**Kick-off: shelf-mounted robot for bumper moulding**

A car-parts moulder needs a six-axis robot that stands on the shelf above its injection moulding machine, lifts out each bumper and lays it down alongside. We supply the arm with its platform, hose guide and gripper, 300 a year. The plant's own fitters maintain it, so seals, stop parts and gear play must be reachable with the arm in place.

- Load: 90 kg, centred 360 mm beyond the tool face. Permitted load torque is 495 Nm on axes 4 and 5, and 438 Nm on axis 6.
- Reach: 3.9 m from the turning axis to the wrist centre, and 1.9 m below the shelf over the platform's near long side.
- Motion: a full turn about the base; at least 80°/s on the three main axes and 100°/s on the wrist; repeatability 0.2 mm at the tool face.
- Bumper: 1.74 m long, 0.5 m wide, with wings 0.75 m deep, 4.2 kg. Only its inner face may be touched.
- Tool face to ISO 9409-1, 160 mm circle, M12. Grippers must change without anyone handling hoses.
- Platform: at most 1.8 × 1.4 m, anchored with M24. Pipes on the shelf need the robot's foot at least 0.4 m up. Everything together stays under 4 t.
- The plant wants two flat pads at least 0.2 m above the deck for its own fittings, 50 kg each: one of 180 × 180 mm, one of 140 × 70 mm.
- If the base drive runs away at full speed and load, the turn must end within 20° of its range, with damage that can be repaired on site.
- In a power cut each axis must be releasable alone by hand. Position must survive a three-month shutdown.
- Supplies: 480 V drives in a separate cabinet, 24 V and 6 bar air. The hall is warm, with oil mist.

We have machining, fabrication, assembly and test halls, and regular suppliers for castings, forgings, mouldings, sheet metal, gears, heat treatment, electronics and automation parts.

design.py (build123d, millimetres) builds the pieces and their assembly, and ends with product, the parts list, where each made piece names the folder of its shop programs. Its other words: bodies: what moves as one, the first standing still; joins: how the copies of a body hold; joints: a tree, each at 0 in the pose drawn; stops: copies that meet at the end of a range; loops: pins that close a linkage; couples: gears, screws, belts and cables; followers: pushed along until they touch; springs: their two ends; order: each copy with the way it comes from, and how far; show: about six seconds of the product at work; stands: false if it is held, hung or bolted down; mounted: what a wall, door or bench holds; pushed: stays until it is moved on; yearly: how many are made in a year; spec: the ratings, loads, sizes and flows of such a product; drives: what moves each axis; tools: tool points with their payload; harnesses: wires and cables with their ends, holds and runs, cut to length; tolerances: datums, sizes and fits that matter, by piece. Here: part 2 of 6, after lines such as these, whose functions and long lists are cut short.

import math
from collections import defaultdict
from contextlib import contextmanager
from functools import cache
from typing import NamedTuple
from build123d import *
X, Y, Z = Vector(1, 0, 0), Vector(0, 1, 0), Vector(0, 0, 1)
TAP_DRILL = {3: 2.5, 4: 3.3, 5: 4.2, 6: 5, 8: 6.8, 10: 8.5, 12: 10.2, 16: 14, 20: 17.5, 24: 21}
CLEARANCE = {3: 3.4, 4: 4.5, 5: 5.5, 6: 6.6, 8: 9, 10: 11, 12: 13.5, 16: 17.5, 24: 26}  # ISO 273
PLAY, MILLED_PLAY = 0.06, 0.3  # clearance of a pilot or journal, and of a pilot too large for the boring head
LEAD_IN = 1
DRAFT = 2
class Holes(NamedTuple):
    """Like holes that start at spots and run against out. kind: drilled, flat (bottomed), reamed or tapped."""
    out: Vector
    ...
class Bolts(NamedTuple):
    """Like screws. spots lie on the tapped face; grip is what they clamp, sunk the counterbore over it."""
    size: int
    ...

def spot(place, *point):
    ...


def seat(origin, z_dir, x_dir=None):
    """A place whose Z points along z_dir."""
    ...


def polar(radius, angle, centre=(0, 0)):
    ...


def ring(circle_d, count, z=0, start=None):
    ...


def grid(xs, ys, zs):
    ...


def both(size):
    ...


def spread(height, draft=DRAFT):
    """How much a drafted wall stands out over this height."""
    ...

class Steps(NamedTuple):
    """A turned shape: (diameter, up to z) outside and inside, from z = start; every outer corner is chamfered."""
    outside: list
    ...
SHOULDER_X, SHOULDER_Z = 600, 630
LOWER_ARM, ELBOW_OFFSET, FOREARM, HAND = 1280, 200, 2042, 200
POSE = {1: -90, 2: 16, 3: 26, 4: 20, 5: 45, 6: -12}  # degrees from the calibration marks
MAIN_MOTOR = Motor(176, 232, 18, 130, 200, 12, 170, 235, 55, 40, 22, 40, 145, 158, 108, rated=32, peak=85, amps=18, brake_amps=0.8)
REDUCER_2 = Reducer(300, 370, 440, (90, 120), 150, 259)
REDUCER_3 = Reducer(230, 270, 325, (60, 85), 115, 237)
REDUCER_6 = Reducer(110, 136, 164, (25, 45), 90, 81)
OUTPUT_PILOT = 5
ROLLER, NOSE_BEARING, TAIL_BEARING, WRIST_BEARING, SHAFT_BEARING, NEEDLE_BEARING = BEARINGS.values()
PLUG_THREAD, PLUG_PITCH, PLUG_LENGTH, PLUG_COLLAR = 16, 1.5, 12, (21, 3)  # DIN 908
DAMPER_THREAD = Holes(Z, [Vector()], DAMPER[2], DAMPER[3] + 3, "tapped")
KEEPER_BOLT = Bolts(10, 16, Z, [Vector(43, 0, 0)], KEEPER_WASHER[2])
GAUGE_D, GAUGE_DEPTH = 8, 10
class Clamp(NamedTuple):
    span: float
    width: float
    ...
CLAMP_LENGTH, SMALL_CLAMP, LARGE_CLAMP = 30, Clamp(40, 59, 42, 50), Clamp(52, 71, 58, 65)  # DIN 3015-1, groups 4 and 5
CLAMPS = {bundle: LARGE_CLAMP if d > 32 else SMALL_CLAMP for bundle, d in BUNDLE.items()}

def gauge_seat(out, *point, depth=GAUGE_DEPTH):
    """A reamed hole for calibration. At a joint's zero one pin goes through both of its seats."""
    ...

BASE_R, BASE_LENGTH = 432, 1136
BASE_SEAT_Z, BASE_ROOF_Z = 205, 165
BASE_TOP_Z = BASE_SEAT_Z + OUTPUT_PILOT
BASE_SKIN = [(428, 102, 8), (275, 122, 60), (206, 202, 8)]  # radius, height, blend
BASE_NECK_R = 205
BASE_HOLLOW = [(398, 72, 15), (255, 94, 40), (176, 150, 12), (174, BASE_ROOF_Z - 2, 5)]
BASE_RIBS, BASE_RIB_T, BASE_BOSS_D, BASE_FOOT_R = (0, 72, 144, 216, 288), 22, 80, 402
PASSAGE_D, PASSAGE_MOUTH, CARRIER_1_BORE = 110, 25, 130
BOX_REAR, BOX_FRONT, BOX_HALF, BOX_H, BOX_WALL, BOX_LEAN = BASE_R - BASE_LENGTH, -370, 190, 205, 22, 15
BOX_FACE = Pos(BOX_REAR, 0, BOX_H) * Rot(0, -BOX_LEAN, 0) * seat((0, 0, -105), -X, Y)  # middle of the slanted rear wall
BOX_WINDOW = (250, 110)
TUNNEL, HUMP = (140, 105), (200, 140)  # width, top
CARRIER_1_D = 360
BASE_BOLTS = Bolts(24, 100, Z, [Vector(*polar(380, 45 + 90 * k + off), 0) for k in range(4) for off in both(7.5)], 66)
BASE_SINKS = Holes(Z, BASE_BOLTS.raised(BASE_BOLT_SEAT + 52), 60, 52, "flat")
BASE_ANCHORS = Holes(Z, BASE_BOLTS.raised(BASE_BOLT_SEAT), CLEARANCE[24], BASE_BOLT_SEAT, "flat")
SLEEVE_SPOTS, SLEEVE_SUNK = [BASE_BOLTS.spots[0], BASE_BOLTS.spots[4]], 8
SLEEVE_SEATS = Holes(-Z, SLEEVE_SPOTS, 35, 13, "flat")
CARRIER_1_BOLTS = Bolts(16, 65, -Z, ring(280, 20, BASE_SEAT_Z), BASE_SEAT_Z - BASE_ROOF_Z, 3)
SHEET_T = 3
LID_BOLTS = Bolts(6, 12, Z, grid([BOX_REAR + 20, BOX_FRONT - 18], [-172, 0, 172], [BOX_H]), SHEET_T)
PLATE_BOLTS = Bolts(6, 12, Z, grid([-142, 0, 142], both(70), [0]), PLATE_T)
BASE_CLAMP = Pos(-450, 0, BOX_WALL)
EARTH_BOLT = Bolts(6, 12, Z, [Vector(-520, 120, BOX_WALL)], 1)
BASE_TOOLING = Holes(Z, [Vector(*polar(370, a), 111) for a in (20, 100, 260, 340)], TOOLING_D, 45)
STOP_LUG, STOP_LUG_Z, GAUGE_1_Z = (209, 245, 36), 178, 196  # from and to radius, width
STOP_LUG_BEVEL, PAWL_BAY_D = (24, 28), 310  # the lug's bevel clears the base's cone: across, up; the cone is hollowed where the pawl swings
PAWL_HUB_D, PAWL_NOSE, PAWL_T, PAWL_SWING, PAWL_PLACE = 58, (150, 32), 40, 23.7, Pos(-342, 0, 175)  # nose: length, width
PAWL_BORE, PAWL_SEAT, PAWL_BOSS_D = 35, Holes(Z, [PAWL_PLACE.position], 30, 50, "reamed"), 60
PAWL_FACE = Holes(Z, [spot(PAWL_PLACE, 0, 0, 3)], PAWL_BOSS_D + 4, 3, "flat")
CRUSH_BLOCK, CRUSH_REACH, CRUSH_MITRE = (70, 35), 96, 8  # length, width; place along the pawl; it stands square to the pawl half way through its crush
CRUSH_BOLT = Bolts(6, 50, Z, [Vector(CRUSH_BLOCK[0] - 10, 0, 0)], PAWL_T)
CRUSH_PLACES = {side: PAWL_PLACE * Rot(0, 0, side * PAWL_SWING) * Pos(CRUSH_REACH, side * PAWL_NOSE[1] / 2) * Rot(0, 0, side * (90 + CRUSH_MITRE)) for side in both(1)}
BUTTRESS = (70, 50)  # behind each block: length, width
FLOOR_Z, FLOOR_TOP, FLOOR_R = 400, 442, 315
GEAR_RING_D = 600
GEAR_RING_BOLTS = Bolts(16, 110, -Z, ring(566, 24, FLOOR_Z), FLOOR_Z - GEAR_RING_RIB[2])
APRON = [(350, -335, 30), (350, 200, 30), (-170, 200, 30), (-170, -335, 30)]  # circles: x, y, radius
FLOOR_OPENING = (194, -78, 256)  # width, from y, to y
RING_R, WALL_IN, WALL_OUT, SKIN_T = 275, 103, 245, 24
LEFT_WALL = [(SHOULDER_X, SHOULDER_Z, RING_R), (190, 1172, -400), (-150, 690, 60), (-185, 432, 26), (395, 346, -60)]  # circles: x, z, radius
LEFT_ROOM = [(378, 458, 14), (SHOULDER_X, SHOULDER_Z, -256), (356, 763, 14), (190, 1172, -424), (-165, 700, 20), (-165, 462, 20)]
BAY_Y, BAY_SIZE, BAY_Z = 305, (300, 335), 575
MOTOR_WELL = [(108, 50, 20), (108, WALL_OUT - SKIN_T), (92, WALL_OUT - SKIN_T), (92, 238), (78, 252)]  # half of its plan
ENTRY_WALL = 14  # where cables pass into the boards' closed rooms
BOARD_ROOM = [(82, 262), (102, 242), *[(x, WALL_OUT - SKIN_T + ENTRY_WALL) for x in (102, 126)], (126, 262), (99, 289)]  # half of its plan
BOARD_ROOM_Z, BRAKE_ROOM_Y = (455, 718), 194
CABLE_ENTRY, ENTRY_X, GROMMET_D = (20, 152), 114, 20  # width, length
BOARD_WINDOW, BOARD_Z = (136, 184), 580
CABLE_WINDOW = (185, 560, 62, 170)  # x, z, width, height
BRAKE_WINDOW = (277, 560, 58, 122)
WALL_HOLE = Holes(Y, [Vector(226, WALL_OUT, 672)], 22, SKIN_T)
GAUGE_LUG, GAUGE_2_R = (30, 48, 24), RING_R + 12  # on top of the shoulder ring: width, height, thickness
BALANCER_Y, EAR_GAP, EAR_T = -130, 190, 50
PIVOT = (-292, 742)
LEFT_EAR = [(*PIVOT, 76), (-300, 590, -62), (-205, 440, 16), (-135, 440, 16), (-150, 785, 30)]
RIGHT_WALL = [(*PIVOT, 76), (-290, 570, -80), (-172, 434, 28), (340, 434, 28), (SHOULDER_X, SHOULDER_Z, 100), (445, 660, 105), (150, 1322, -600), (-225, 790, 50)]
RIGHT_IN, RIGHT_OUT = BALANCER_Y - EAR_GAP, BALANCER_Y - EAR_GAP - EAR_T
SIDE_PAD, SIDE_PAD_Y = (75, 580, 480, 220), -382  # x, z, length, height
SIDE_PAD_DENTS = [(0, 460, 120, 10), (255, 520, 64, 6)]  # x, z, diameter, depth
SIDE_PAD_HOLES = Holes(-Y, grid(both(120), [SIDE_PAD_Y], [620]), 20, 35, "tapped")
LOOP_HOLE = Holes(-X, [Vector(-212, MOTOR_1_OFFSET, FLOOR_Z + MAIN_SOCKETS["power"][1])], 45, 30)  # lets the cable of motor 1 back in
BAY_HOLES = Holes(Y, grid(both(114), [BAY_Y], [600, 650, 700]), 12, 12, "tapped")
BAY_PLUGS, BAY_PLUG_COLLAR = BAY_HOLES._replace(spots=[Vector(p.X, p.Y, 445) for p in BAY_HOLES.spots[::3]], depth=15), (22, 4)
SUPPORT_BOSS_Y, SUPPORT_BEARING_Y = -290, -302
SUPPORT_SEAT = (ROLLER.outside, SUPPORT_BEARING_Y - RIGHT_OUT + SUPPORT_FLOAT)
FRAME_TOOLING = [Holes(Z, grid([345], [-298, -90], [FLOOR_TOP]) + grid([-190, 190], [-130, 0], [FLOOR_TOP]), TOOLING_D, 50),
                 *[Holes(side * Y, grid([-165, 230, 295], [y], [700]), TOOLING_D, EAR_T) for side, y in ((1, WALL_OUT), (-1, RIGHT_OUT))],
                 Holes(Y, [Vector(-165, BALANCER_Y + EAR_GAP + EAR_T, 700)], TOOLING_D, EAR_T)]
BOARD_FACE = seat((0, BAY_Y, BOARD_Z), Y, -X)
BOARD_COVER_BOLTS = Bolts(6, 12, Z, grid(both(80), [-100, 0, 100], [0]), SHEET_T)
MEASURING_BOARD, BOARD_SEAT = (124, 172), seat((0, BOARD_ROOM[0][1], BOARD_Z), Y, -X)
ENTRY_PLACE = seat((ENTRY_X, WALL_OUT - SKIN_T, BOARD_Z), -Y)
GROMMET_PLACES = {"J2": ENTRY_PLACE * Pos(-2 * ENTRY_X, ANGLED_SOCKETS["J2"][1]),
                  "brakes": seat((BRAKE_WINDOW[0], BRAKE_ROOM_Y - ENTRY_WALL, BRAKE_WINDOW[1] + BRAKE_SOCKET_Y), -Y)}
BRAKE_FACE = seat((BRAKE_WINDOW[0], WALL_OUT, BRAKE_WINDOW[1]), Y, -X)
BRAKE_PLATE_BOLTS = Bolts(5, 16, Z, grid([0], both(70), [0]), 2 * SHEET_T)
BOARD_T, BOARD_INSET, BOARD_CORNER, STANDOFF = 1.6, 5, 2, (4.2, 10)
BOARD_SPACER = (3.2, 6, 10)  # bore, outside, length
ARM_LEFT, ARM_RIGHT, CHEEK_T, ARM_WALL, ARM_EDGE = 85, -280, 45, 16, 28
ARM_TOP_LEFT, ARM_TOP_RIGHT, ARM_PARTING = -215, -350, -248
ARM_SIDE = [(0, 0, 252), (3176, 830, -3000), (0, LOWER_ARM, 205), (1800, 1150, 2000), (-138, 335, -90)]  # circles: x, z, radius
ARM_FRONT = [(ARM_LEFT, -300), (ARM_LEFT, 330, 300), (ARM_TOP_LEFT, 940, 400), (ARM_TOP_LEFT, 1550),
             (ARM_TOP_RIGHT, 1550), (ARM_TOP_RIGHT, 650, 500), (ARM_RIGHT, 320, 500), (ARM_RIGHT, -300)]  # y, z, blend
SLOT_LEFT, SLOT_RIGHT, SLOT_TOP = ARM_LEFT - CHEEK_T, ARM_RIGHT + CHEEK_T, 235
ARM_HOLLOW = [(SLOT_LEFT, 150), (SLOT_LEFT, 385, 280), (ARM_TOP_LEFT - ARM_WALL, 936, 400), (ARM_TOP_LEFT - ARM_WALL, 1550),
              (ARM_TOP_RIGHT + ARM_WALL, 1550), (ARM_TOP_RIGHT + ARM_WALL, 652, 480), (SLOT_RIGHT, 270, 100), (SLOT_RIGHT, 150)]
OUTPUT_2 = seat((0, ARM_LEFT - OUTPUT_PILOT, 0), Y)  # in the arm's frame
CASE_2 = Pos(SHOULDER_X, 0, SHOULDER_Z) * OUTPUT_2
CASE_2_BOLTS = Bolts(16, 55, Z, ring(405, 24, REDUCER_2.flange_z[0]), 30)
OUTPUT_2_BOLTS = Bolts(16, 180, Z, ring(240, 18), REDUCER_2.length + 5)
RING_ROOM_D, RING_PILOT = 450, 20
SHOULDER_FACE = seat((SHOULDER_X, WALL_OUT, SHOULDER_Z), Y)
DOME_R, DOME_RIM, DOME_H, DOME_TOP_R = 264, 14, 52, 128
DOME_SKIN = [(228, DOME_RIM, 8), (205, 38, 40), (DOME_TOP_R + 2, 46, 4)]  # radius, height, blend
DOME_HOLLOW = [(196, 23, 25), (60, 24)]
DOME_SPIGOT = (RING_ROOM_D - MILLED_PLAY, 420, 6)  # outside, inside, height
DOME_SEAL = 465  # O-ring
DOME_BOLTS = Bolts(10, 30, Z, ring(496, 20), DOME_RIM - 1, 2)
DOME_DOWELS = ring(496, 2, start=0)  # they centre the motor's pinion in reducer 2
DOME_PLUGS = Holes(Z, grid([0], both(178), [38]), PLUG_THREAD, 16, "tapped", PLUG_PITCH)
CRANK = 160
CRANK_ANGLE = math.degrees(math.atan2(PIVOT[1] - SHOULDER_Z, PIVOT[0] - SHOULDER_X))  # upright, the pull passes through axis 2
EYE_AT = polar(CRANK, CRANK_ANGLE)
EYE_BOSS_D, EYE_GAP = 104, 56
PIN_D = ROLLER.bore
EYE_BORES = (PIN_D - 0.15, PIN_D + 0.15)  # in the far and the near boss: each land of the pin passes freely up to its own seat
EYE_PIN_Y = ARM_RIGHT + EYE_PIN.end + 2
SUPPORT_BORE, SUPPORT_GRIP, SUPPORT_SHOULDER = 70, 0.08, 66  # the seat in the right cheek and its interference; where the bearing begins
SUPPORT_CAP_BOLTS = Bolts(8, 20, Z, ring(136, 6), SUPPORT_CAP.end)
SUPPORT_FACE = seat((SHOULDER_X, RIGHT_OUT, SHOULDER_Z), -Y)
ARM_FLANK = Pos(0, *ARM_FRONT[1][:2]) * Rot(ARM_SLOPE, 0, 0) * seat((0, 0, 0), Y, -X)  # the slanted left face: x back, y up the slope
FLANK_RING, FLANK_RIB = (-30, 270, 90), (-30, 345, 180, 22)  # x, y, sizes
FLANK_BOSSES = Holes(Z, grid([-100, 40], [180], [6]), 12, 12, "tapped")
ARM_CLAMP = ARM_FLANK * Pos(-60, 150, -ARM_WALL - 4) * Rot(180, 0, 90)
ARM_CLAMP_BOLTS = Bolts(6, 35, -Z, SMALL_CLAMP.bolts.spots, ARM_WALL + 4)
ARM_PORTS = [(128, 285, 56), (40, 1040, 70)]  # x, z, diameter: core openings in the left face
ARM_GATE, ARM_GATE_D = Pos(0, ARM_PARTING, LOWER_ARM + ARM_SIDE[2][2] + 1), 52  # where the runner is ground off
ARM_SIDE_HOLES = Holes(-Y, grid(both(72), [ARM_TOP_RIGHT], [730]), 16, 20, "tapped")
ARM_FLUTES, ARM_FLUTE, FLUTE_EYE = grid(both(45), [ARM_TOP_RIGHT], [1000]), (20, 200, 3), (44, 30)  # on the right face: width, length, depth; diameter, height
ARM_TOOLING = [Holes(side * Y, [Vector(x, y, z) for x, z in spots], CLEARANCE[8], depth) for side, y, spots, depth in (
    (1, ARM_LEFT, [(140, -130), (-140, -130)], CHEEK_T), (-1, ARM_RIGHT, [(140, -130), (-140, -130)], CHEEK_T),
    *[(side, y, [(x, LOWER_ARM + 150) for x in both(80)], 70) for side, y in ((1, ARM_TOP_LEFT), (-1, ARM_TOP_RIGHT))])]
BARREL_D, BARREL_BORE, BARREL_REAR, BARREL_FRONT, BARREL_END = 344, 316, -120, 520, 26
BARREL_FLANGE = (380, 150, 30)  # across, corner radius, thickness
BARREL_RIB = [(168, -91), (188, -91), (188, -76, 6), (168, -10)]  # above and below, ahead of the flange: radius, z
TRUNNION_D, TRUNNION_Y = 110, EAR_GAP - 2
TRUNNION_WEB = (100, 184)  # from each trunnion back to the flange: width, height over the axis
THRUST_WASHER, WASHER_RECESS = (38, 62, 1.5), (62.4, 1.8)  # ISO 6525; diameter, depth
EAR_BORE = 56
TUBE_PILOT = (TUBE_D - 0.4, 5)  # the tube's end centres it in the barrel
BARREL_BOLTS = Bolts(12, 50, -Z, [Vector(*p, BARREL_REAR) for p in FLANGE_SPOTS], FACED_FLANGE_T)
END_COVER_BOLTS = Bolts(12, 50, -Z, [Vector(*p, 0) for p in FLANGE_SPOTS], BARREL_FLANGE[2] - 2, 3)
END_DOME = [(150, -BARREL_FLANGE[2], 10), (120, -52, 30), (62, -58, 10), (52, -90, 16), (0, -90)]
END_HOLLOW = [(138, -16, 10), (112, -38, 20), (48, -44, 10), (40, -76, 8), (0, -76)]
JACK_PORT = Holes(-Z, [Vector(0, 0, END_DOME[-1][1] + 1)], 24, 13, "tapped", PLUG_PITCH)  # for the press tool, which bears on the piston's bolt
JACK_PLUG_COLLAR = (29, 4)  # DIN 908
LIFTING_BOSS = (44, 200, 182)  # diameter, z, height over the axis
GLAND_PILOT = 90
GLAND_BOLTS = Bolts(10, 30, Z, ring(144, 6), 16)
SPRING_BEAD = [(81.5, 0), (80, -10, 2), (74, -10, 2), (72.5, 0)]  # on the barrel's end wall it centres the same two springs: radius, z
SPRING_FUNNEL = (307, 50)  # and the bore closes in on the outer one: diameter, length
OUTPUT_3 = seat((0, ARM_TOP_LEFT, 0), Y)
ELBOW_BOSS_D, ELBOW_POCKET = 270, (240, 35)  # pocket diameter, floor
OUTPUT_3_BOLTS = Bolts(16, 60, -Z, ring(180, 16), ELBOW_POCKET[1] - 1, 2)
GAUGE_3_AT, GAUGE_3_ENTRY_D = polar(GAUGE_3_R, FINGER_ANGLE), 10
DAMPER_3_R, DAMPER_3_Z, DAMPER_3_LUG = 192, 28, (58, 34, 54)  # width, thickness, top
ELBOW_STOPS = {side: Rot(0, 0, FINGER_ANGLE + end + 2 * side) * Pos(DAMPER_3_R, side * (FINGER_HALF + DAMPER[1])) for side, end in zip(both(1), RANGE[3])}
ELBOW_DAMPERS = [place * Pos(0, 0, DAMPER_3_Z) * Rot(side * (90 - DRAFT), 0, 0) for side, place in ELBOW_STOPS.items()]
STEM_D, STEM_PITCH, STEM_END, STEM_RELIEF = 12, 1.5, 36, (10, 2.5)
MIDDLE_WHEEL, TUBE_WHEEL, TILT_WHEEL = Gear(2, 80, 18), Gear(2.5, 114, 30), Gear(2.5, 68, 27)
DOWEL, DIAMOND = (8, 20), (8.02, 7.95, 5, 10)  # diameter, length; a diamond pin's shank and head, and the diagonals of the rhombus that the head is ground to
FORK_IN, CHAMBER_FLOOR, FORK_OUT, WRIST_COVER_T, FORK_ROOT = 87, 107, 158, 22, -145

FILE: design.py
WRIST_PLUGS = Holes(Z, [Vector(-250, y, WRIST_COVER_T - 1) for y in both(42)], PLUG_THREAD, 15, "tapped", PLUG_PITCH)
WRIST_DIMPLES = Holes(Z, grid([-20, 20, 60], [0], [WRIST_COVER_T]), 12, 4, "flat")
COVER_RING = (150, 8, 1.5)  # round the axis on the right cover: diameter, width, depth
COVER_CROSS = 120  # two grooves of the same section inside it
GAUGE_5_R, GAUGE_5_LUG = 118, (40, 22, 16)  # on the right cheek: length, width, thickness
TILT_HALF, TILT_R, TILT_REAR, TILT_FRONT, TILT_BOSS_D = 81, 82, -60, 130, 116
TILT_POCKET = (108, 22)  # across, corner
TRUNNION_BOLTS = Bolts(8, 50, Z, ring(60, 8), 40)
TRUNNION_DOWELS = ring(60, 4, start=0)
SPRING_PIN_WALL, SPRING_PIN_SLOT = 1.5, 1  # four spring pins yield to the holes' scatter, and back up the screws' friction with 2500 N m
TRUNNION_PILOT, CABLE_BORE = 4, 46
HUB_SEAL = 72  # O-ring under the tilt wheel, round its bore and its screws
TRUNNION_SEAT = TILT_HALF - TRUNNION_PILOT
SEAL_BOSS_D, SEAL_BOSS_Y, WRIST_BEARING_Y = 120, 83, 89  # inside each cheek of the fork
TRUNNION_PILOT_D = WRIST_BEARING.journal_d + 0.04
HUB = WRIST_BEARING_Y + WRIST_BEARING.width - TRUNNION_SEAT
PRELOAD_RING = (80.4, 90, 2)  # ground to the measured gap, for the preload of the wrist's bearings
TILT_WHEEL_BLANK = Steps([(WRIST_BEARING.journal_d, HUB), (90, HUB + 1), (TILT_WHEEL.tip_d, HUB + 1 + TILT_WHEEL.width)], [(30, TRUNNION_BOLTS.grip), (78, HUB + 1 + TILT_WHEEL.width)])
HOLLOW_TRUNNION = Steps([(WRIST_BEARING.journal_d, HUB + PRELOAD_RING[2]), (90, TRUNNION_BOLTS.grip)], [(CABLE_BORE, TRUNNION_BOLTS.grip)], edge=LEAD_IN)
# The cables of motor 6 leave the trunnion through a seal, are clipped to a carrier on it, and coil nearly twice round axis 5 to a clip in the cheek
TRUNNION_SEAL, TRUNNION_SEAL_Y, MOTOR_6_CABLES = 10, 105, {"power": 6.2, "resolver": 5.9}
COIL_R, CARRIER_ANGLE, CARRIER_SPACER = 74, 135, (5.3, 10, 40)  # spacer: bore, outside, length
CARRIER_BOLTS = Bolts(5, 50, Z, [Vector(*polar(35, CARRIER_ANGLE + turn), TRUNNION_BOLTS.grip) for turn in (45, 180)], CARRIER_SPACER[2] + SHEET_T)
CARRIER_CLIP = Rot(0, 0, CARRIER_ANGLE) * Pos(COIL_R, 0) * Rot(0, 0, -90) * Rot(180, 0, 0)
CHEEK_CLIP = seat((-30, -CHAMBER_FLOOR, COIL_R), -Y, -X)
DISC_T = 25
OUTPUT_6 = seat((HAND - DISC_T, 0, 0), -X, -Y)
CASE_6_BOLTS = Bolts(6, 30, -Z, ring(150, 16, REDUCER_6.flange_z[1]), 20)
OUTPUT_6_BOLTS = Bolts(10, 25, -Z, ring(76, 8), 6.5, 10.5)
TOOL_DISC = Steps([(200, -5), (130, OUTPUT_PILOT)], [(100, -17), (40, 0), (REDUCER_6.carrier_d, OUTPUT_PILOT)], start=-DISC_T, edge=LEAD_IN)  # ISO 9409-1-160-11-M12
TOOL_CIRCLE, TOOL_DOWEL = 160, (12, 24)

# ---------------------------------------------------------------- hose guide

RAIL, RAIL_REAR, RAIL_LENGTH, RAIL_Z, RAIL_DIP = 60, -460, 2020, 412, 3.5
RAIL_BLOCK, RAIL_BLOCK_END = (50, 240, 45), 160
RAIL_STRAP, RAIL_STRAP_X = (40, 2), -340  # under the air hose where it crosses the rail: width, thickness
BLOCK_BOLTS = Bolts(8, 25, Y, grid(both(16), [RAIL_BLOCK_END], [18]), 10)
T_SLOT = [(4, 1), (4, -2.2), (8, -2.2), (8, -4.5), (4, -8.5)]  # half of a slot 8: across, below the face
VALVE_PLATE_T = BLOCK_BOLTS.grip
VALVE_PLATE = [(-172, -70, 6), (136, -88, 6), (136, -34, 10), (220, -34, 10), (220, 100, 30), (185, 146, 20), (-66, 146, 10), (-120, 218, 12), (-154, 192, 12),
               (-118, 140, 20), (-172, 40, 10)]  # x back along the rail, y up
VALVE_FACE = Pos(0, RAIL_BLOCK_END, RAIL_Z) * Rot(0, RAIL_DIP, 0) * seat((0, 0, 0), Y, -X)
RAIL_LINE = Pos(0, RAIL_BLOCK_END + VALVE_PLATE_T + RAIL / 2, RAIL_Z) * Rot(0, RAIL_DIP, 0)
RAIL_BOLTS = Bolts(8, 25, -Z, grid([-140, -30, 80, 190], [0], [VALVE_PLATE_T]), VALVE_PLATE_T)
VALVE_ISLAND, VALVE_ISLAND_AT, VALVE_COUNT = (230, 100, 30), (60, 95), 8
IO_MODULE, IO_FACE = (130, 44, 30), RAIL_LINE * seat((0, RAIL / 2, 0), Y, -X)
UNIT_FOOT = 8
VALVE_PITCH, SILENCER = 26, (20, 42)  # diameter, length
VALVE_PORTS = {name: seat((VALVE_ISLAND[0] / 2 + 8, y, 22), X) for name, y in (("bus", -16), ("air", 6), ("ejectors", 42))}
VALVE_OUTLETS = [seat((VALVE_PITCH * (k - (VALVE_COUNT - 1) / 2), VALVE_ISLAND[1] / 2 + 8, 20), Y) for k in range(VALVE_COUNT)]
MOUTH_CLAMP = Pos(-112, 172, VALVE_PLATE_T) * Rot(0, 0, 37)
IO_PORTS = [seat((side * 45, 11 * side, IO_MODULE[2] + 10), Z) for side in both(1)]
SENSOR_PORT = seat((-45, 11, IO_MODULE[2] + 10), Z)
VALVE_BOLTS = Bolts(6, 16, Z, grid(both(VALVE_ISLAND[0] / 2 + 8), both(30), [0]), UNIT_FOOT)
IO_BOLTS = Bolts(5, 16, Z, grid(both(IO_MODULE[0] / 2 + 7), [0], [0]), UNIT_FOOT)
RAIL_CLIP = IO_FACE * Pos(-215, 0) * Rot(0, 0, 90)
# The conduit is clamped behind the rail and slides through a guide under the rail's end. The loop between the two is its reserve:
# the wrist draws it out, and the loop's weight and spring take it back.
CLAMP_PLATE, CLAMP_PLATE_T, CLAMP_PLATE_FACE = (130, RAIL), 12, RAIL_LINE * seat((740, -RAIL / 2, 0), -Y)
CLAMP_PLATE_BOLTS = Bolts(6, 30, Z, grid(both(52), [0], [0]), CLAMP_PLATE_T)
RAIL_CLAMP = Pos(0, 0, CLAMP_PLATE_T) * Rot(0, 0, -35)
CONDUIT_GUIDE, GUIDE_LENGTH, GUIDE_THROAT, GUIDE_MOUTH = Clamp(88, 104, 76, 20), 44, 50, 66
GUIDE_PLATE, GUIDE_PLATE_FACE = [(-52, 0, 12), (0, -34, 24), (52, 0, 12), (0, 34, 24)], RAIL_LINE * seat((1450, 0, -RAIL / 2), -Z)  # circles: x, y, radius
GUIDE_BOLTS = CONDUIT_GUIDE.bolts._replace(grip=10)

# ---------------------------------------------------------------- gripper (z = 0 at the tool face, up toward the wrist; x along the bumper)

ADAPTER = Steps([(190, -20), (200, 0), (100 - PLAY, 6)], [(70, 6)], start=-80, edge=LEAD_IN)
ADAPTER_BOLTS = Bolts(12, 50, -Z, ring(TOOL_CIRCLE, 6, start=30), 34, 46)
CHANGER_D, CHANGER_CORE, CHANGER_SPLIT, CHANGER_BOTTOM = 190, 136, -200, -285
CHANGER_BOLTS = Bolts(10, 100, -Z, ring(108, 6, ADAPTER.start), 82, ADAPTER.start - 82 - CHANGER_BOTTOM)
# Air and signals enter the changer through its swivel, which a stop ties to the tilt housing: axis 6 turns without winding the conduit up
SWIVEL_D, SWIVEL_Z, SWIVEL_FLANGE, SWIVEL_FRONT, SWIVEL_BACK = 164, (-86, -190), (220, 212, 60), 125, -106
HOSE_CLAMP = seat((15, SWIVEL_FRONT, -158), Y) * Rot(0, 0, 60)
STOP_T, STOP_BEND, STOP_TOP, STOP_TIP, STOP_WIDTH, STOP_CORNER = 4, 4, DISC_T + REDUCER_6.flange_z[0], -125, 60, 8
STOP_FOOT = [(52, -52, 2), (52, -70, 10), (STOP_WIDTH / 2, -86, 10), (STOP_WIDTH / 2, SWIVEL_BACK + STOP_BEND)]
STOP_FOOT_BOLTS = Bolts(6, 35, -Z, [p + Z * DISC_T for p in CASE_6_BOLTS.spots if p.Y < STOP_FOOT[0][1]], CASE_6_BOLTS.grip + STOP_T)  # four of the reducer's screws
STOP_TIP_BOLTS = Bolts(8, 16, -Y, grid(both(15), [SWIVEL_BACK], [STOP_TIP + 15]), STOP_T)
GRIPPER_PLATE, GRIPPER_PLATE_T = (300, 220), 15
GRIPPER_PLATE_BOLTS = Bolts(10, 30, -Z, ring(130, 6, CHANGER_BOTTOM, start=0), GRIPPER_PLATE_T)
PROFILE, PROFILE_CORE = 40, TAP_DRILL[8]
SLOT_DEPTH = -T_SLOT[-1][1]
PROFILE_GRIP = (PROFILE - SLOT_DEPTH, SLOT_DEPTH)  # screw heads are sunk through the slot's lips and bear on the solid core
BRACKET, BRACKET_T, SLOT_NUT = (40, 30), 4, 16  # leg, width; they keep the wing arms from turning
BRACKET_SEATS = [Pos(24, 0, 0), seat((0, 0, 24), X, Z)]
BRACKET_BOLT = Bolts(8, 12, Z, [Vector()], BRACKET_T)
BEAM_LENGTH, BEAM_Y, BEAM_TOP = 1400, 90, CHANGER_BOTTOM - GRIPPER_PLATE_T
BEAM_BOLTS = Bolts(8, 45, -Z, grid([-120, 0, 120], both(BEAM_Y), [BEAM_TOP]), *PROFILE_GRIP)
POST_LENGTH, UPRIGHT_X, LEG_XS = 260, 370, both(160)
POST_FOOT_BOLT, POST_HEAD_BOLT = (Bolts(8, 50, out, [Vector(0, 0, z)], *PROFILE_GRIP) for out, z in ((-Z, 0), (Z, POST_LENGTH)))
WING_ARM, WING_ARM_HOLES = 380, (20, 190, 350)
CYLINDER, CYLINDER_STROKE, CYLINDER_ROD = (200, 40), 40, 12  # length, across
CUP = (60, 77)  # diameter, height with its stem
BUMPER_FLOOR = BEAM_TOP - PROFILE - POST_LENGTH - CUP[1]
BUMPER_HALF, BUMPER_T = 865, 3
BUMPER_ROWS = [(250, 0, 60), (-160, 0, 70), (-225, 45, 60), (-260, 150, 40)]  # y, drawn in by, top of the wings
BUMPER_KNEE, BUMPER_TUCK, BUMPER_CORNER = -90, 110, 290  # below the knee each wing is drawn in by so much; radius
WING_LEAN = math.degrees(math.atan2(BUMPER_TUCK, BUMPER_KNEE - BUMPER_FLOOR))
CORNER_CENTRE = (BUMPER_HALF - BUMPER_TUCK - spread(BUMPER_CORNER, 45 - WING_LEAN / 2), BUMPER_FLOOR + BUMPER_CORNER)
GUSSET, GUSSET_SPOTS = [(20, -40, 4), (20, 110, 4), (-15, 110, 4), (-120, -5, 4), (-120, -40, 4)], [(0, 90), (0, -20), (-100, -20)]  # from an upright's foot: outward, up
CROSS_BAR, CROSS_BAR_XS, TIE_SLOT, TIE_BRIDGE = (30, 2 * BEAM_Y + PROFILE), (250, 420), (12, 8), 14  # the hoses to the wings are tied under the bars
# Round stems carry the outer cups. Each slides and swivels in a slit clamp, which one screw draws shut and onto the profile.
STEM_BAR, STEM_LENGTHS = 20, {"Short stem": 330, "Long stem": 440}
STEM_THREAD = Holes(-Z, [Vector()], 8, 16, "tapped")
STEM_CLAMP, STEM_OFFSET, STEM_SLIT = (30, 32), 19, 2  # length, across; from its screw to the stem
STEM_BOLT = Bolts(8, 35, Z, [Vector()], 27)


class Stem(NamedTuple):
    piece: str
    lip: tuple  # x, z of its cup's lip
    dip: float  # degrees below the horizontal
    face: int  # 1 on the frame's outer face, -1 on its inner one
    on_upright: bool = False

    @property
    def reach(self):
        """From the lip back to the clamp, whose screw stands on a slot."""
        cos, sin = polar(1, self.dip)
        if self.on_upright:
            return (self.lip[0] + STEM_OFFSET * sin - UPRIGHT_X) / cos
        return (BEAM_TOP - PROFILE / 2 - self.lip[1] - STEM_OFFSET * cos) / sin


SIDE_CUP_DROP, SIDE_CUP_GAP = 140, 1  # under the knee; the wings slide past the fixed cups, and the vacuum draws them on
CORNER_SAG = 2.5  # the hollow under a corner cup, into which its lip is drawn
STEMS = {"floor": Stem("Short stem", (480, BUMPER_FLOOR), 90, 1),
         "corner": Stem("Short stem", polar(BUMPER_CORNER - CORNER_SAG, -45, CORNER_CENTRE), 45, -1),
         "side": Stem("Long stem", (BUMPER_HALF - SIDE_CUP_GAP - spread(SIDE_CUP_DROP, WING_LEAN), BUMPER_KNEE - SIDE_CUP_DROP), WING_LEAN, 1, on_upright=True)}
MANIFOLD, MANIFOLD_AT = (200, 30, 40), (80, BEAM_Y + PROFILE / 2, -570)
# The cups shut themselves when they are uncovered, so vacuum doesn't prove a part: one light sensor on a post looks for the bumper's middle,
# and one on a wing arm for the end of a wing, which is the last to fill in the mould.
PART_SENSOR, WING_SENSOR_HOLE = (20, 44, 50), 325
SENSOR_PLACES = [Pos(LEG_XS[0], *MANIFOLD_AT[1:]),
                 seat((WING_ARM_HOLES[0] - UPRIGHT_X - WING_SENSOR_HOLE, PROFILE / 2 - BEAM_Y, BEAM_TOP + POST_LENGTH + PROFILE / 2), X, -Z)]


# ================================================================ features


def belt(circles, inset=0):
    """The face inside a line that runs anticlockwise round circles (x, y, radius); a negative radius is a hollow."""
    with BuildSketch(mode=Mode.PRIVATE) as sketch:
        with BuildLine():
            arcs = belt_arcs(circles, inset)
            for arc, following in zip(arcs, arcs[1:] + arcs[:1]):
                ThreePointArc(*arc)
                Line(arc[2], following[0])
        make_face()
    return sketch.face()


def belt_arcs(circles, inset=0):
    """Start, middle and end of the arc on each circle."""
    normals = [math.degrees(math.atan2(b[1] - a[1], b[0] - a[0]) - math.acos((a[2] - b[2]) / math.dist(a[:2], b[:2])))
               for a, b in zip(circles, circles[1:] + circles[:1])]
    arcs = []
    for k, (x, y, r) in enumerate(circles):
        sweep = (normals[k] - normals[k - 1]) % math.copysign(360, r)
        arcs.append([polar(r - inset, normals[k - 1] + sweep * part, (x, y)) for part in (0, 0.5, 1)])
    return arcs


def rim_spots(circles, inset, count, z, shift=0.0):
    """Evenly spaced places along a rim, symmetric about the middle of its first arc."""
    rim = belt(circles, inset).outer_wire()
    first = rim.param_at_point(belt_arcs(circles, inset)[0][1])
    points = [rim.position_at((first + (k + 0.5 + shift) / count) % 1) for k in range(count)]
    return [Vector(round(p.X, 1), round(p.Y, 1), z) for p in points]


def outline(points):
    """The face inside corners (x, y) or (x, y, blend radius)."""
    with BuildSketch(mode=Mode.PRIVATE) as sketch:
        with BuildLine():
            Polyline(*[p[:2] for p in points], close=True)
        make_face()
        for x, y, radius in (p for p in points if len(p) == 3):
            fillet(sketch.vertices().sort_by_distance((x, y, 0))[0], radius)
    return sketch.face()


def symmetric(half):
    """The face inside these corners and their mirror image."""
    return outline(half + [(-p[0], *p[1:]) for p in half[::-1]])


def rounded(width, height, radius, x=0, y=0):
    with BuildSketch(mode=Mode.PRIVATE) as sketch:
        with Locations((x, y)):
            RectangleRounded(width, height, radius)
    return sketch.face()


def disc(d, x=0, y=0):
    with BuildSketch(mode=Mode.PRIVATE) as sketch:
        with Locations((x, y)):
            Circle(d / 2)
    return sketch.face()


def pad(face, place, height, taper=0, edge=0):
    """The face laid on place and drawn up (or down) by height, with draft and a rounded far edge."""
    with BuildPart(mode=Mode.PRIVATE) as part:
        base = face if face.normal_at().Z * height > 0 else -face
        extrude(base, abs(height), taper=taper)
        if edge:
            fillet(part.faces().sort_by(Axis.Z)[-1 if height > 0 else 0].edges(), edge)
    return place * part.part


def side_pad(face, y0, y1, taper=0, edge=0):
    """A side view (x, z) drawn from y0 to y1."""
    return pad(face, seat((0, y0, 0), -Y), y0 - y1, taper, edge)


def turned(profile, place=Location()):
    """A profile of (radius, z) corners revolved about the place's Z."""
    with BuildPart(mode=Mode.PRIVATE) as part:
        revolve(Plane.XZ * outline(profile), Axis.Z)
    return place * part.part


def rod(d, z0, z1, place=Location(), bore=0):
    return turned([(bore / 2, z0), (d / 2, z0), (d / 2, z1), (bore / 2, z1)], place)


def cut(*shapes):
    add(list(shapes), mode=Mode.SUBTRACT)


def cut_seat(place, d, depth, over=1):
    """A bored seat below the place's XY plane, with its lead-in."""
    r = d / 2
    cut(turned([(0, over), (r + LEAD_IN, over), (r + LEAD_IN, 0), (r, -LEAD_IN), (r, -depth), (0, -depth)], place))


def cut_holes(*patterns):
    tools = []
    for holes in patterns:
        r, over = holes.d / 2, 0.5
        foot = [(0, -holes.depth)]
        if holes.kind == "tapped":
            core = holes.tap_drill / 2
            foot = [(core, -holes.depth), (core, -holes.drill_depth), (0, -holes.drill_depth)]
        tool = turned([(0, over), (r, over), (r, -holes.depth), *foot])
        tools += [Plane(p, z_dir=holes.out).location * tool for p in holes.spots]
    if tools:
        cut(*tools)


def cut_drill_points(holes):
    """The cones that the drill leaves below blind holes."""
    cone = turned([(0, -holes.depth), (holes.d / 2, -holes.depth), (0, -holes.depth - 0.3 * holes.d)])
    cut(*[Plane(p, z_dir=holes.out).location * cone for p in holes.spots])


def stem_holes(out, spots):
    """Where the stems of the outer eccentrics leave a cover: the spot faces under their nuts, and the holes."""
    holes = Holes(out, spots, CLEARANCE[STEM_D], 8)
    return [plug_faces(holes), holes]


def plug_faces(plugs, collar=PLUG_COLLAR):
    """The spot faces under oil plugs."""
    return Holes(plugs.out, [p + plugs.out * 8 for p in plugs.spots], collar[0] + 3, 8, "flat")


def dowel_holes(out, spots, dowel=DOWEL):
    return Holes(out, spots, dowel[0], dowel[1] / 2 + 1, "reamed")


def blend(part, radius):
    """Rounds the inside corners that the last feature has made."""
    fillet(part.edges(Select.NEW), radius)


def cut_teeth(gear, z):
    """Involute gaps of 20 degrees, the first on +X."""
    pitch_r = gear.module * gear.teeth / 2
    base_r, root_r, tip_r = pitch_r * math.cos(math.radians(20)), pitch_r - 1.25 * gear.module, gear.tip_d / 2 + 0.1

    def involute(r):
        angle = math.acos(min(base_r / r, 1))
        return math.tan(angle) - angle

    def flank(r, side):
        half_gap = (math.pi * gear.module / 2 + gear.backlash) / (2 * pitch_r) + involute(r) - involute(pitch_r)
        return polar(r, side * math.degrees(half_gap))

    low_r = max(base_r, root_r + 0.3 * gear.module)
    with BuildLine(mode=Mode.PRIVATE) as gap:
        root = [(root_r, side * max(flank(root_r, 1)[1] - min(0.15, 11 / gear.teeth) * gear.module, 0.2)) for side in both(1)]
        Polyline(flank(low_r, -1), *root, flank(low_r, 1))
        for side in both(1):
            ThreePointArc(*[flank(r, side) for r in (low_r, (low_r + tip_r) / 2, tip_r)])
        Line(flank(tip_r, 1), spot(Rot(0, 0, 360 / gear.teeth), flank(tip_r, -1)))
    toothed = Wire([Rot(0, 0, 360 * k / gear.teeth) * edge for k in range(gear.teeth) for edge in gap.edges()])
    extrude(Pos(0, 0, z) * Face(Wire.make_circle(tip_r + 1), [toothed]), gear.width, dir=Z, mode=Mode.SUBTRACT)


def key_seat(key, shaft_d, z):
    """The floor of a shaft's keyway, on +X."""
    return seat((shaft_d / 2 - key[3], 0, z), X, Z)


def keyway_top(key, bore):
    return bore / 2 - key[3] + key[1] + 0.3


def plate(face, thickness, *patterns):
    """A flat piece on z = 0 with through holes (diameter, spots)."""
    with BuildPart() as part:
        with BuildSketch():
            add(face)
            for d, spots in patterns:
                with Locations(*[tuple(p)[:2] for p in spots]):
                    Circle(d / 2, mode=Mode.SUBTRACT)
        extrude(amount=thickness, dir=Z)
    return part.part


def board_holes(size):
    return grid(both(size[0] / 2 - BOARD_INSET), both(size[1] / 2 - BOARD_INSET), [0])


def through(bolts):
    return CLEARANCE[bolts.size], bolts.spots


def threaded(bolts):
    return bolts.size, bolts.spots


def make_turned(steps, *patterns):
    """A plain turned piece with its drilled holes."""
    with BuildPart() as part:
        revolve(Plane.XZ * outline(steps.profile), Axis.Z)
        cut_holes(*patterns)
    return part.part


# ================================================================ castings; stock is the metal left on the faces that are machined


def box_block(inset, z0, z1):
    """The connector box, whose rear wall leans outward."""
    lean, draft = math.tan(math.radians(BOX_LEAN)), math.tan(math.radians(DRAFT))
    with BuildPart(mode=Mode.PRIVATE) as part:
        sections = []
        for z in (z0, z1):
            rear, front = BOX_REAR + (BOX_H - z) * lean + 1.4 * inset, BOX_FRONT - z * draft - inset
            sections.append(Pos(0, 0, z) * rounded(front - rear, 2 * (BOX_HALF - z * draft - inset), 18, (rear + front) / 2))
        loft(sections, ruled=True)
    return part.part


def stop_buttress(place):
    """The ledge under a crush block, and the buttress behind it."""
    (length, width), root = BUTTRESS, PAWL_PLACE.position.Z - BASE_SKIN[0][1]
    reach, grown = CRUSH_BLOCK[0] + length, 2 * spread(root)
    return [pad(rounded(reach + grown, width + grown, 6 + grown / 2, reach / 2), place * Pos(0, 0, -root), root, DRAFT),
            pad(rounded(length, width, 6, reach - length / 2), place, PAWL_T + 4, DRAFT, 3)]


def base_skin(stock=0):
    with BuildPart() as part:
        add(turned([(0, -stock), (BASE_R + spread(stock), -stock), *BASE_SKIN, (BASE_NECK_R, BASE_TOP_Z + stock), (0, BASE_TOP_Z + stock)]))
        cut(pad(disc(PAWL_BAY_D), PAWL_PLACE * Pos(0, 0, PAWL_T + 4), -PAWL_T - 8, DRAFT))
        add(pad(rounded(260, HUMP[0], 30, -290), Pos(0, 0, 40), HUMP[1] - 40, 8, 14))
        add(box_block(0, -stock, BOX_H + stock))
        root = PAWL_PLACE.position.Z - BASE_SKIN[0][1]
        boss = PAWL_BOSS_D + 2 * spread(root)  # it runs back into the wall of the box
        add(pad(belt([(0, 0, boss / 2), *[(-boss / 2, side * (6 - boss / 2), 6) for side in both(1)]]), PAWL_PLACE * Pos(0, 0, -root), root + PAWL_FACE.depth, DRAFT))
        add([solid for place in CRUSH_PLACES.values() for solid in stop_buttress(place)])
    return part.part


def base_hollow(reach=10):
    """The room under the base, in the tunnel and in the box; reach is how far it runs out below the foot."""
    with BuildPart() as part:
        add(turned([(0, -reach), (BASE_FOOT_R, -reach), (BASE_FOOT_R, 0), *BASE_HOLLOW, (PASSAGE_D / 2, BASE_ROOF_Z - 2, PASSAGE_MOUTH), (PASSAGE_D / 2, BASE_TOP_Z + 6), (0, BASE_TOP_Z + 6)]))
        rib = side_pad(outline([(178, 150), (200, 25, 20), (410, 12), (410, 150)]), *both(BASE_RIB_T / 2))
        cut(*[Rot(0, 0, angle) * rib for angle in BASE_RIBS], *[rod(BASE_BOSS_D, -reach, 100, Pos(p)) for p in BASE_BOLTS.spots], box_block(0, -reach, BOX_H))
        add(pad(rounded(TUNNEL[0], TUNNEL[1] - BOX_WALL, 15, 0, (TUNNEL[1] + BOX_WALL) / 2), seat((-420, 0, 0), X), 280))
        add(box_block(BOX_WALL, BOX_WALL, BOX_H + 6))
        add(pad(rounded(*BOX_WINDOW, 12), BOX_FACE * Pos(0, 0, 6), -50))
    return part.part

BASE_HOLES = [CARRIER_1_BOLTS.clear, LID_BOLTS.tapped, PLATE_BOLTS.tapped.at(BOX_FACE),
              CLAMPS["base"].bolts.tapped.at(BASE_CLAMP), EARTH_BOLT.tapped, PAWL_SEAT, gauge_seat(X, BASE_NECK_R + GAUGE_DEPTH, 0, GAUGE_1_Z, depth=2 * GAUGE_DEPTH),
              *[CRUSH_BOLT.tapped.at(place) for place in CRUSH_PLACES.values()]]


@cache
def make_base():
    with BuildPart() as part:
        add(base_skin())
        cut(base_hollow())
        cut_seat(Pos(0, 0, BASE_TOP_Z), CARRIER_1_D, OUTPUT_PILOT)
        for p in SLEEVE_SPOTS:
            cut_seat(seat(p, -Z), SLEEVE_SEATS.d, SLEEVE_SEATS.depth)
        cut_holes(BASE_SINKS, BASE_ANCHORS, CARRIER_1_BOLTS.sinks, PAWL_FACE, BASE_TOOLING, *BASE_HOLES)
        cut_drill_points(PAWL_SEAT)
    return part.part


def frame_casting(stock=0):
    lip_z, seat_z = FLOOR_Z - OUTPUT_PILOT, REDUCER_2.flange_z[0]
    with BuildPart() as part:
        # left wall with the shoulder ring, and the bay round motor 1
        add(side_pad(belt(LEFT_WALL), WALL_IN, WALL_OUT, DRAFT, 5))
        add(side_pad(rounded(*BAY_SIZE, 34, 0, BAY_Z), WALL_OUT - 40, BAY_Y + stock, 6))
        if stock:
            add(side_pad(disc(2 * DOME_R, SHOULDER_X, SHOULDER_Z), WALL_OUT - 1, WALL_OUT + stock, DRAFT))
        cut(side_pad(belt(LEFT_ROOM), WALL_IN - 1, WALL_OUT - SKIN_T, 0, 12))
        cut(pad(symmetric(MOTOR_WELL), Pos(0, 0, FLOOR_TOP), 400))
        cut(side_pad(rounded(*CABLE_WINDOW[2:], 28, *CABLE_WINDOW[:2]), WALL_IN, WALL_OUT + 1))
        add(side_pad(rounded(*GAUGE_LUG[:2], 8, SHOULDER_X, SHOULDER_Z + RING_R), WALL_IN, WALL_IN + GAUGE_LUG[2], DRAFT))
        # the closed rooms of the measuring board and of the brake board
        cut(pad(symmetric(BOARD_ROOM), Pos(0, 0, BOARD_ROOM_Z[0]), BOARD_ROOM_Z[1] - BOARD_ROOM_Z[0]))
        cut(side_pad(rounded(*BOARD_WINDOW, 10, 0, BOARD_Z), BOARD_ROOM[-1][1] - 1, BAY_Y + 10))
        x, z, width, height = BRAKE_WINDOW
        add(side_pad(rounded(width + 24, height + 24, 18, x, z), WALL_OUT - SKIN_T + 1, BRAKE_ROOM_Y - ENTRY_WALL, DRAFT, 5))
        cut(side_pad(rounded(width, height, 6, x, z), BRAKE_ROOM_Y, WALL_OUT + 1))
        cut(pad(rounded(*CABLE_ENTRY, 9), ENTRY_PLACE, -ENTRY_WALL), *[rod(GROMMET_D, -ENTRY_WALL, 0, place) for place in GROMMET_PLACES.values()])
        # floor
        add(turned([(0, FLOOR_Z + 4), (250, FLOOR_Z + 4), (254, lip_z - stock), (FLOOR_R, lip_z - stock), (FLOOR_R, FLOOR_TOP, 10), (0, FLOOR_TOP)]))
        cut(side_pad(rounded(*BAY_SIZE, 34, 0, FLOOR_Z), BAY_Y + stock, FLOOR_R + 1))
        add(pad(belt(APRON), Pos(0, 0, FLOOR_TOP), FLOOR_Z + 10 - FLOOR_TOP, 0, 8))
        width, y0, y1 = FLOOR_OPENING
        cut(pad(rounded(width, y1 - y0, 24, 0, (y0 + y1) / 2), Pos(0, 0, FLOOR_TOP + 1), -60))
        # balancer ear on the left; right wall with the other ear and the shoulder's support
        add(side_pad(belt(LEFT_EAR), BALANCER_Y + EAR_GAP, BALANCER_Y + EAR_GAP + EAR_T, DRAFT, 8))
        add(side_pad(belt(RIGHT_WALL), RIGHT_IN, RIGHT_OUT, DRAFT, 8))
        add(side_pad(rounded(*SIDE_PAD[2:], 40, *SIDE_PAD[:2]), RIGHT_OUT + 1, SIDE_PAD_Y - stock, 20))
        cut(*[side_pad(disc(d, x, z), SIDE_PAD_Y - 5, SIDE_PAD_Y + depth, 20) for x, z, d, depth in SIDE_PAD_DENTS])
        cut(side_pad(rounded(SIDE_PAD[2] - 10, SIDE_PAD[3] - 10, 40, *SIDE_PAD[:2]), RIGHT_IN + 1, RIGHT_IN - 34, 20))
        add(side_pad(disc(170, SHOULDER_X, SHOULDER_Z), RIGHT_IN - 1, SUPPORT_BOSS_Y, 10, 5))
        cut(rod(96, -100, 10, SUPPORT_FACE))
        window = [(*polar(CRANK, CRANK_ANGLE - turn, (SHOULDER_X, SHOULDER_Z)), 38) for turn in (0, POSE[2])]
        cut(side_pad(belt(window), RIGHT_IN + 1, RIGHT_OUT - 1))  # the eye pin goes in through here
        add([side_pad(outline(corners), y0, y1) for corners, y0, y1 in DAMPER_LUGS])
        # room for reducer 2
        body_r, room_r = REDUCER_2.body_d / 2, RING_ROOM_D / 2 - stock
        cut(turned([(0, 0), (246, 0), (243, seat_z - 42, 10), (body_r + 4, seat_z - 42), (body_r + 4, seat_z - RING_PILOT), (body_r - stock, seat_z - RING_PILOT),
                    (body_r - stock, seat_z + stock), (room_r, seat_z + stock), (room_r, 200), (0, 200)], CASE_2))
    return part.part


EAR_FACES = [seat((PIVOT[0], BALANCER_Y + side * (EAR_GAP + EAR_T), PIVOT[1]), side * Y) for side in (1, -1)]
PIN_HEAD = (68, 8)  # counterbore
EAR_KEEPERS = [face * Rot(0, 0, 180) for face in EAR_FACES]
FRAME_CLAMPS = {"base": Pos(120, 32, FLOOR_TOP), "arm": Pos(290, 25, FLOOR_TOP), "loop": seat((MOTOR_WELL[0][0], 175, 752), -X, Z)}
SHOULDER_DAMPERS = [Pos(320, 25, 832) * Rot(0, 50, 0), Pos(399, -245, 393) * Rot(0, 62, 0)]  # just beyond the ends of axis 2
DAMPER_LUGS = [([tuple(spot(place, x, 0, 0))[::2] for x in (28, -28)] + back, y0, y1) for place, (back, y0, y1) in zip(SHOULDER_DAMPERS, (
    ([(280, 820, 15), (280, 762), (328, 762)], -3, 135), ([(370, 425), (320, 425), (375, 358, 15)], -275, -215)))]
BOARD_BOLTS = Bolts(3, 16, Z, board_holes(MEASURING_BOARD), BOARD_SPACER[2] + BOARD_T)
FRAME_HOLES = [GEAR_RING_BOLTS.tapped, CASE_2_BOLTS.tapped.at(CASE_2), DOME_BOLTS.tapped.at(SHOULDER_FACE), dowel_holes(Z, DOME_DOWELS).at(SHOULDER_FACE), BOARD_COVER_BOLTS.tapped.at(BOARD_FACE),
               BRAKE_PLATE_BOLTS.tapped.at(BRAKE_FACE), SUPPORT_CAP_BOLTS.tapped.at(SUPPORT_FACE), SIDE_PAD_HOLES, BAY_HOLES, BAY_PLUGS, LOOP_HOLE,
               *[CLAMPS[bundle].bolts.tapped.at(place) for bundle, place in FRAME_CLAMPS.items()], *[KEEPER_BOLT.tapped.at(place) for place in EAR_KEEPERS],
               BOARD_BOLTS.tapped.at(BOARD_SEAT), WALL_HOLE, gauge_seat(-Y, SHOULDER_X, WALL_IN, SHOULDER_Z + GAUGE_2_R, depth=GAUGE_LUG[2] + 1),
               *[DAMPER_THREAD.at(place) for place in SHOULDER_DAMPERS]]


@cache
def make_frame():
    with BuildPart() as part:
        add(frame_casting())
        cut_seat(seat((0, 0, FLOOR_Z - OUTPUT_PILOT), -Z), GEAR_RING_D, OUTPUT_PILOT)
        cut_seat(SHOULDER_FACE, RING_ROOM_D, 10)
        cut_seat(SUPPORT_FACE, *SUPPORT_SEAT)
        for face in EAR_FACES:
            cut_seat(face, *PIN_HEAD)
            cut(rod(EAR_BORE, -EAR_T - 1, 0, face))
        cut_holes(*FRAME_TOOLING, *FRAME_HOLES)
    return part.part


def dome_casting(stock=0):
    outside, inside, height = DOME_SPIGOT
    bore_r = MAIN_MOTOR.pilot_d / 2 - stock
    with BuildPart() as part:
        add(turned([(inside / 2, -height - stock), (outside / 2 + stock / 2, -height - stock), (outside / 2 + stock, -stock), (DOME_R + spread(stock), -stock), (DOME_R - spread(DOME_RIM), DOME_RIM, 3),
                    *DOME_SKIN, (DOME_TOP_R - stock / 3, DOME_H + stock), (bore_r, DOME_H + stock), (bore_r, DOME_HOLLOW[1][1]), DOME_HOLLOW[0], (inside / 2 - 1, 2, 6)]))
    return part.part


DOME_HOLES = [DOME_PLUGS, MAIN_MOTOR.bolts.tapped.at(Pos(0, 0, DOME_H)), dowel_holes(-Z, DOME_DOWELS)._replace(depth=DOME_RIM + 1)]


@cache
def make_shoulder_cover():
    with BuildPart() as part:
        add(dome_casting())
        cut_seat(Pos(0, 0, DOME_H), MAIN_MOTOR.pilot_d, 10)
        cut_o_groove(DOME_SEAL)
        cut_holes(DOME_BOLTS.sinks, DOME_BOLTS.clear, plug_faces(DOME_PLUGS), *DOME_HOLES)
    return part.part


def arm_form(front_view, inset, edge):
    """The curved side view, drafted both ways from the parting, trimmed to the cranked front view."""
    with BuildPart(mode=Mode.PRIVATE) as part:
        add([side_pad(belt(ARM_SIDE, inset), ARM_PARTING, y, 1.5) for y in (ARM_LEFT + 20, ARM_TOP_RIGHT - 20)])
        add(pad(outline(front_view), seat((-400, 0, 0), X), 800), mode=Mode.INTERSECT)
        if edge:
            blend(part, edge)
    return part.part


ELBOW_FACE = Pos(0, 0, LOWER_ARM) * OUTPUT_3


def elbow_pocket(wall=0):
    r, floor, mouth = ELBOW_POCKET[0] / 2 + wall, 2 * wall - ELBOW_POCKET[1], ARM_TOP_RIGHT - ARM_TOP_LEFT - 1
    return turned([(0, floor), (r, floor, 12), (r + 22, mouth), (0, mouth)], ELBOW_FACE)


def arm_skin(stock=0):
    with BuildPart() as part:
        add(arm_form(ARM_FRONT, 0, ARM_EDGE))
        add(pad(disc(ELBOW_BOSS_D), ELBOW_FACE * Pos(0, 0, -1), OUTPUT_PILOT + 1 + stock, 10))
        cut(elbow_pocket())
        add(rod(ARM_GATE_D, -8, 0, ARM_GATE))
        # rib, round dent and two bosses on the left flank
        sunk = ARM_FLANK * Pos(0, 0, -1)
        add(pad(rounded(FLANK_RIB[2] + 10, FLANK_RIB[3] + 10, 14, *FLANK_RIB[:2]), sunk, 13, 32))
        add([pad(disc(40, p.X, p.Y), sunk, p.Z + 1, 32) for p in FLANK_BOSSES.spots])
        cut(pad(disc(FLANK_RING[2], *FLANK_RING[:2]), ARM_FLANK * Pos(0, 0, 1), -7, 32))
        # two flutes in the right face
        for p in ARM_FLUTES:
            cut(*[pad(face, seat(p - Y, -Y), -ARM_FLUTE[2] - 1, 32) for face in (rounded(*ARM_FLUTE[:2], 9), disc(FLUTE_EYE[0], 0, FLUTE_EYE[1]))])
        # the lugs of the elbow's dampers
        root, (width, thickness, top) = ARM_PARTING - ARM_TOP_LEFT, DAMPER_3_LUG
        for side, place in ELBOW_STOPS.items():
            add(pad(rounded(width, thickness, 8, 0, side * (thickness / 2 - spread(DAMPER_3_Z - root))), ELBOW_FACE * place * Pos(0, 0, root), top - root, DRAFT, 4))
    return part.part


def arm_hollow():
    """The room inside the arm, its two ports, and the fork's slot between the bosses of the eye pin."""
    with BuildPart() as part:
        add(arm_form(ARM_HOLLOW, ARM_WALL, 0))
        cut(elbow_pocket(ARM_WALL))
        add(side_pad(outline([(-270, -270), (270, -270), (270, SLOT_TOP - 60), (-270, SLOT_TOP + 60)]), SLOT_RIGHT, SLOT_LEFT))
        for cheek, side in ((SLOT_LEFT, 1), (SLOT_RIGHT, -1)):
            face = seat((EYE_AT[0], BALANCER_Y + side * EYE_GAP / 2, EYE_AT[1]), side * Y)
            length = abs(cheek - face.position.Y)
            cut(turned([(0, 0), (EYE_BOSS_D / 2 - 6, 0, 5), (EYE_BOSS_D / 2 + 4, length, 16), (76, length), (76, length + 5), (0, length + 5)], face))
        add([side_pad(disc(d, x, z), y - 50, y + 6) for (x, z, d), y in zip(ARM_PORTS, (ARM_LEFT, ARM_TOP_LEFT))])
        cut(pad(rounded(CLAMP_LENGTH + 14, SMALL_CLAMP.width + 17, 8), ARM_CLAMP, -10))
    return part.part


EYE_PIN_FACE = seat((EYE_AT[0], ARM_RIGHT, EYE_AT[1]), -Y)
EYE_KEEPER = EYE_PIN_FACE * Rot(0, 0, CRANK_ANGLE + 98)  # within the frame's window
EYE_PIN_DEPTH, NEAR_BOSS = EYE_PIN_Y + 3 - ARM_RIGHT, BALANCER_Y - EYE_GAP / 2 - ARM_RIGHT
EYE_PIN_HOLES = [Holes(Z, [Vector()], d, depth, "flat").at(EYE_PIN_FACE)  # blind: the left cheek stays whole under the O-ring of reducer 2
                 for d, depth in ((PIN_D, NEAR_BOSS + 1), (PIN_D - 0.5, SLOT_LEFT - ARM_RIGHT))]
ARM_HOLES = [OUTPUT_2_BOLTS.tapped.at(OUTPUT_2), OUTPUT_3_BOLTS.clear.at(ELBOW_FACE), FLANK_BOSSES.at(ARM_FLANK),
             ARM_CLAMP_BOLTS.clear.at(ARM_CLAMP), ARM_SIDE_HOLES, KEEPER_BOLT.tapped.at(EYE_KEEPER),
             gauge_seat(Y, 0, ARM_LEFT, GAUGE_2_R), gauge_seat(Z, *GAUGE_3_AT, 0, depth=ARM_WALL + 4).at(ELBOW_FACE),
             Holes(-Z, [Vector(*GAUGE_3_AT, ARM_TOP_RIGHT - ARM_TOP_LEFT)], GAUGE_3_ENTRY_D, ARM_WALL + 1).at(ELBOW_FACE),
             *[DAMPER_THREAD.at(ELBOW_FACE * place) for place in ELBOW_DAMPERS]]


@cache
def make_lower_arm():
    with BuildPart() as part:
        add(arm_skin())
        cut(arm_hollow())
        cut_seat(OUTPUT_2 * Pos(0, 0, OUTPUT_PILOT), REDUCER_2.carrier_d, OUTPUT_PILOT)
        cut_seat(ELBOW_FACE * Pos(0, 0, OUTPUT_PILOT), REDUCER_3.carrier_d, OUTPUT_PILOT)
        cut_seat(seat((0, ARM_RIGHT, 0), -Y), SUPPORT_BORE, CHEEK_T + 1)
        cut_seat(EYE_PIN_FACE, PIN_HEAD[0], PIN_HEAD[1] + 2)
        cut(*[rod(d, -depth, 0, EYE_PIN_FACE) for d, depth in zip(EYE_BORES, (EYE_PIN_DEPTH, NEAR_BOSS + 1))])
        cut_drill_points(EYE_PIN_HOLES[1])
        cut_holes(OUTPUT_3_BOLTS.sinks.at(ELBOW_FACE), *EYE_PIN_HOLES, *ARM_TOOLING, *ARM_HOLES)
    return part.part


def barrel_flange(grow=0):
    return rounded(BARREL_FLANGE[0] + 2 * grow, BARREL_FLANGE[0] + 2 * grow, BARREL_FLANGE[1] + grow)


TRUNNION_FACES = [seat((0, side * TRUNNION_Y, 0), side * Y) for side in (1, -1)]
LIFTING_FACE = seat((-LIFTING_BOSS[2], 0, LIFTING_BOSS[1]), -X)


def barrel_skin(stock=0):
    with BuildPart() as part:
        add(turned([(0, BARREL_REAR + 5), (BARREL_D / 2, BARREL_REAR + 5), (BARREL_D / 2, BARREL_FRONT - 4, 30), (92, BARREL_FRONT - 4),
                    (90, BARREL_FRONT + stock), (0, BARREL_FRONT + stock)], Rot(0, 0, 45)))
        add([turned([(0, stock), (TRUNNION_D / 2 - stock / 10, stock), (TRUNNION_D / 2 + 4, -40), (0, -40)], face) for face in TRUNNION_FACES])
        add(turned([(0, 0), (LIFTING_BOSS[0] / 2, 0, 2), (LIFTING_BOSS[0] / 2 + 4, -15), (0, -15)], LIFTING_FACE))
        add(pad(barrel_flange(), Pos(0, 0, BARREL_REAR - stock), BARREL_FLANGE[2] + stock, 0, 5))
        add([Rot(0, 0, turn) * side_pad(outline(BARREL_RIB), 0, y, DRAFT) for turn in (0, 180) for y in both(8)])
        (width, height), length = TRUNNION_WEB, -BARREL_REAR - 10
        add([side_pad(rounded(width, length, 10, 0, -length / 2), side * BARREL_BORE / 2, side * height, 12, 3) for side in both(1)])
    return part.part


def barrel_hollow(stock=0, reach=10):
    end, bore_r = BARREL_FRONT - BARREL_END, GLAND_PILOT / 2 - stock
    return turned([(0, BARREL_REAR - reach), (BARREL_BORE / 2, BARREL_REAR - reach), (BARREL_BORE / 2, end - SPRING_FUNNEL[1]), (SPRING_FUNNEL[0] / 2, end, 1.5),
                   *[(r, end + z, *blend) for r, z, *blend in SPRING_BEAD], (bore_r, end), (bore_r, BARREL_FRONT + reach), (0, BARREL_FRONT + reach)])


BARREL_HOLES = [BARREL_BOLTS.tapped._replace(depth=BARREL_FLANGE[2]), GLAND_BOLTS.tapped.at(Pos(0, 0, BARREL_FRONT)), Holes(Z, [Vector()], 12, 14, "tapped").at(LIFTING_FACE)]


@cache
def make_balancer_barrel():
    with BuildPart() as part:
        add(barrel_skin())
        cut(barrel_hollow())
        for face in TRUNNION_FACES:
            cut_seat(face, NEEDLE_BEARING.seat_d, NEEDLE_BEARING.width)
            cut(rod(WASHER_RECESS[0], -NEEDLE_BEARING.width - WASHER_RECESS[1], 0, face))
        cut_seat(seat((0, 0, BARREL_REAR), -Z), TUBE_PILOT[0] + PLAY, TUBE_PILOT[1] + 1)
        cut_holes(*BARREL_HOLES)
    return part.part


def end_cover_casting(stock=0):
    with BuildPart() as part:
        add(pad(barrel_flange(spread(stock)), Pos(0, 0, stock), -BARREL_FLANGE[2] - stock, DRAFT, 3))
        add(turned([(0, -10), (170, -10), (170, -BARREL_FLANGE[2] + 1), *END_DOME]))
        cut(turned([(0, 10), (142, 10), *END_HOLLOW]))
    return part.part


@cache
def make_end_cover():
    with BuildPart() as part:
        add(end_cover_casting())
        cut_holes(END_COVER_BOLTS.sinks, END_COVER_BOLTS.clear, plug_faces(JACK_PORT, JACK_PLUG_COLLAR), JACK_PORT)
    return part.part


TUBE_AXIS = seat((0, 0, ELBOW_OFFSET), X)
DRUM_AXIS = seat((0, 0, 0), Y, -Z)
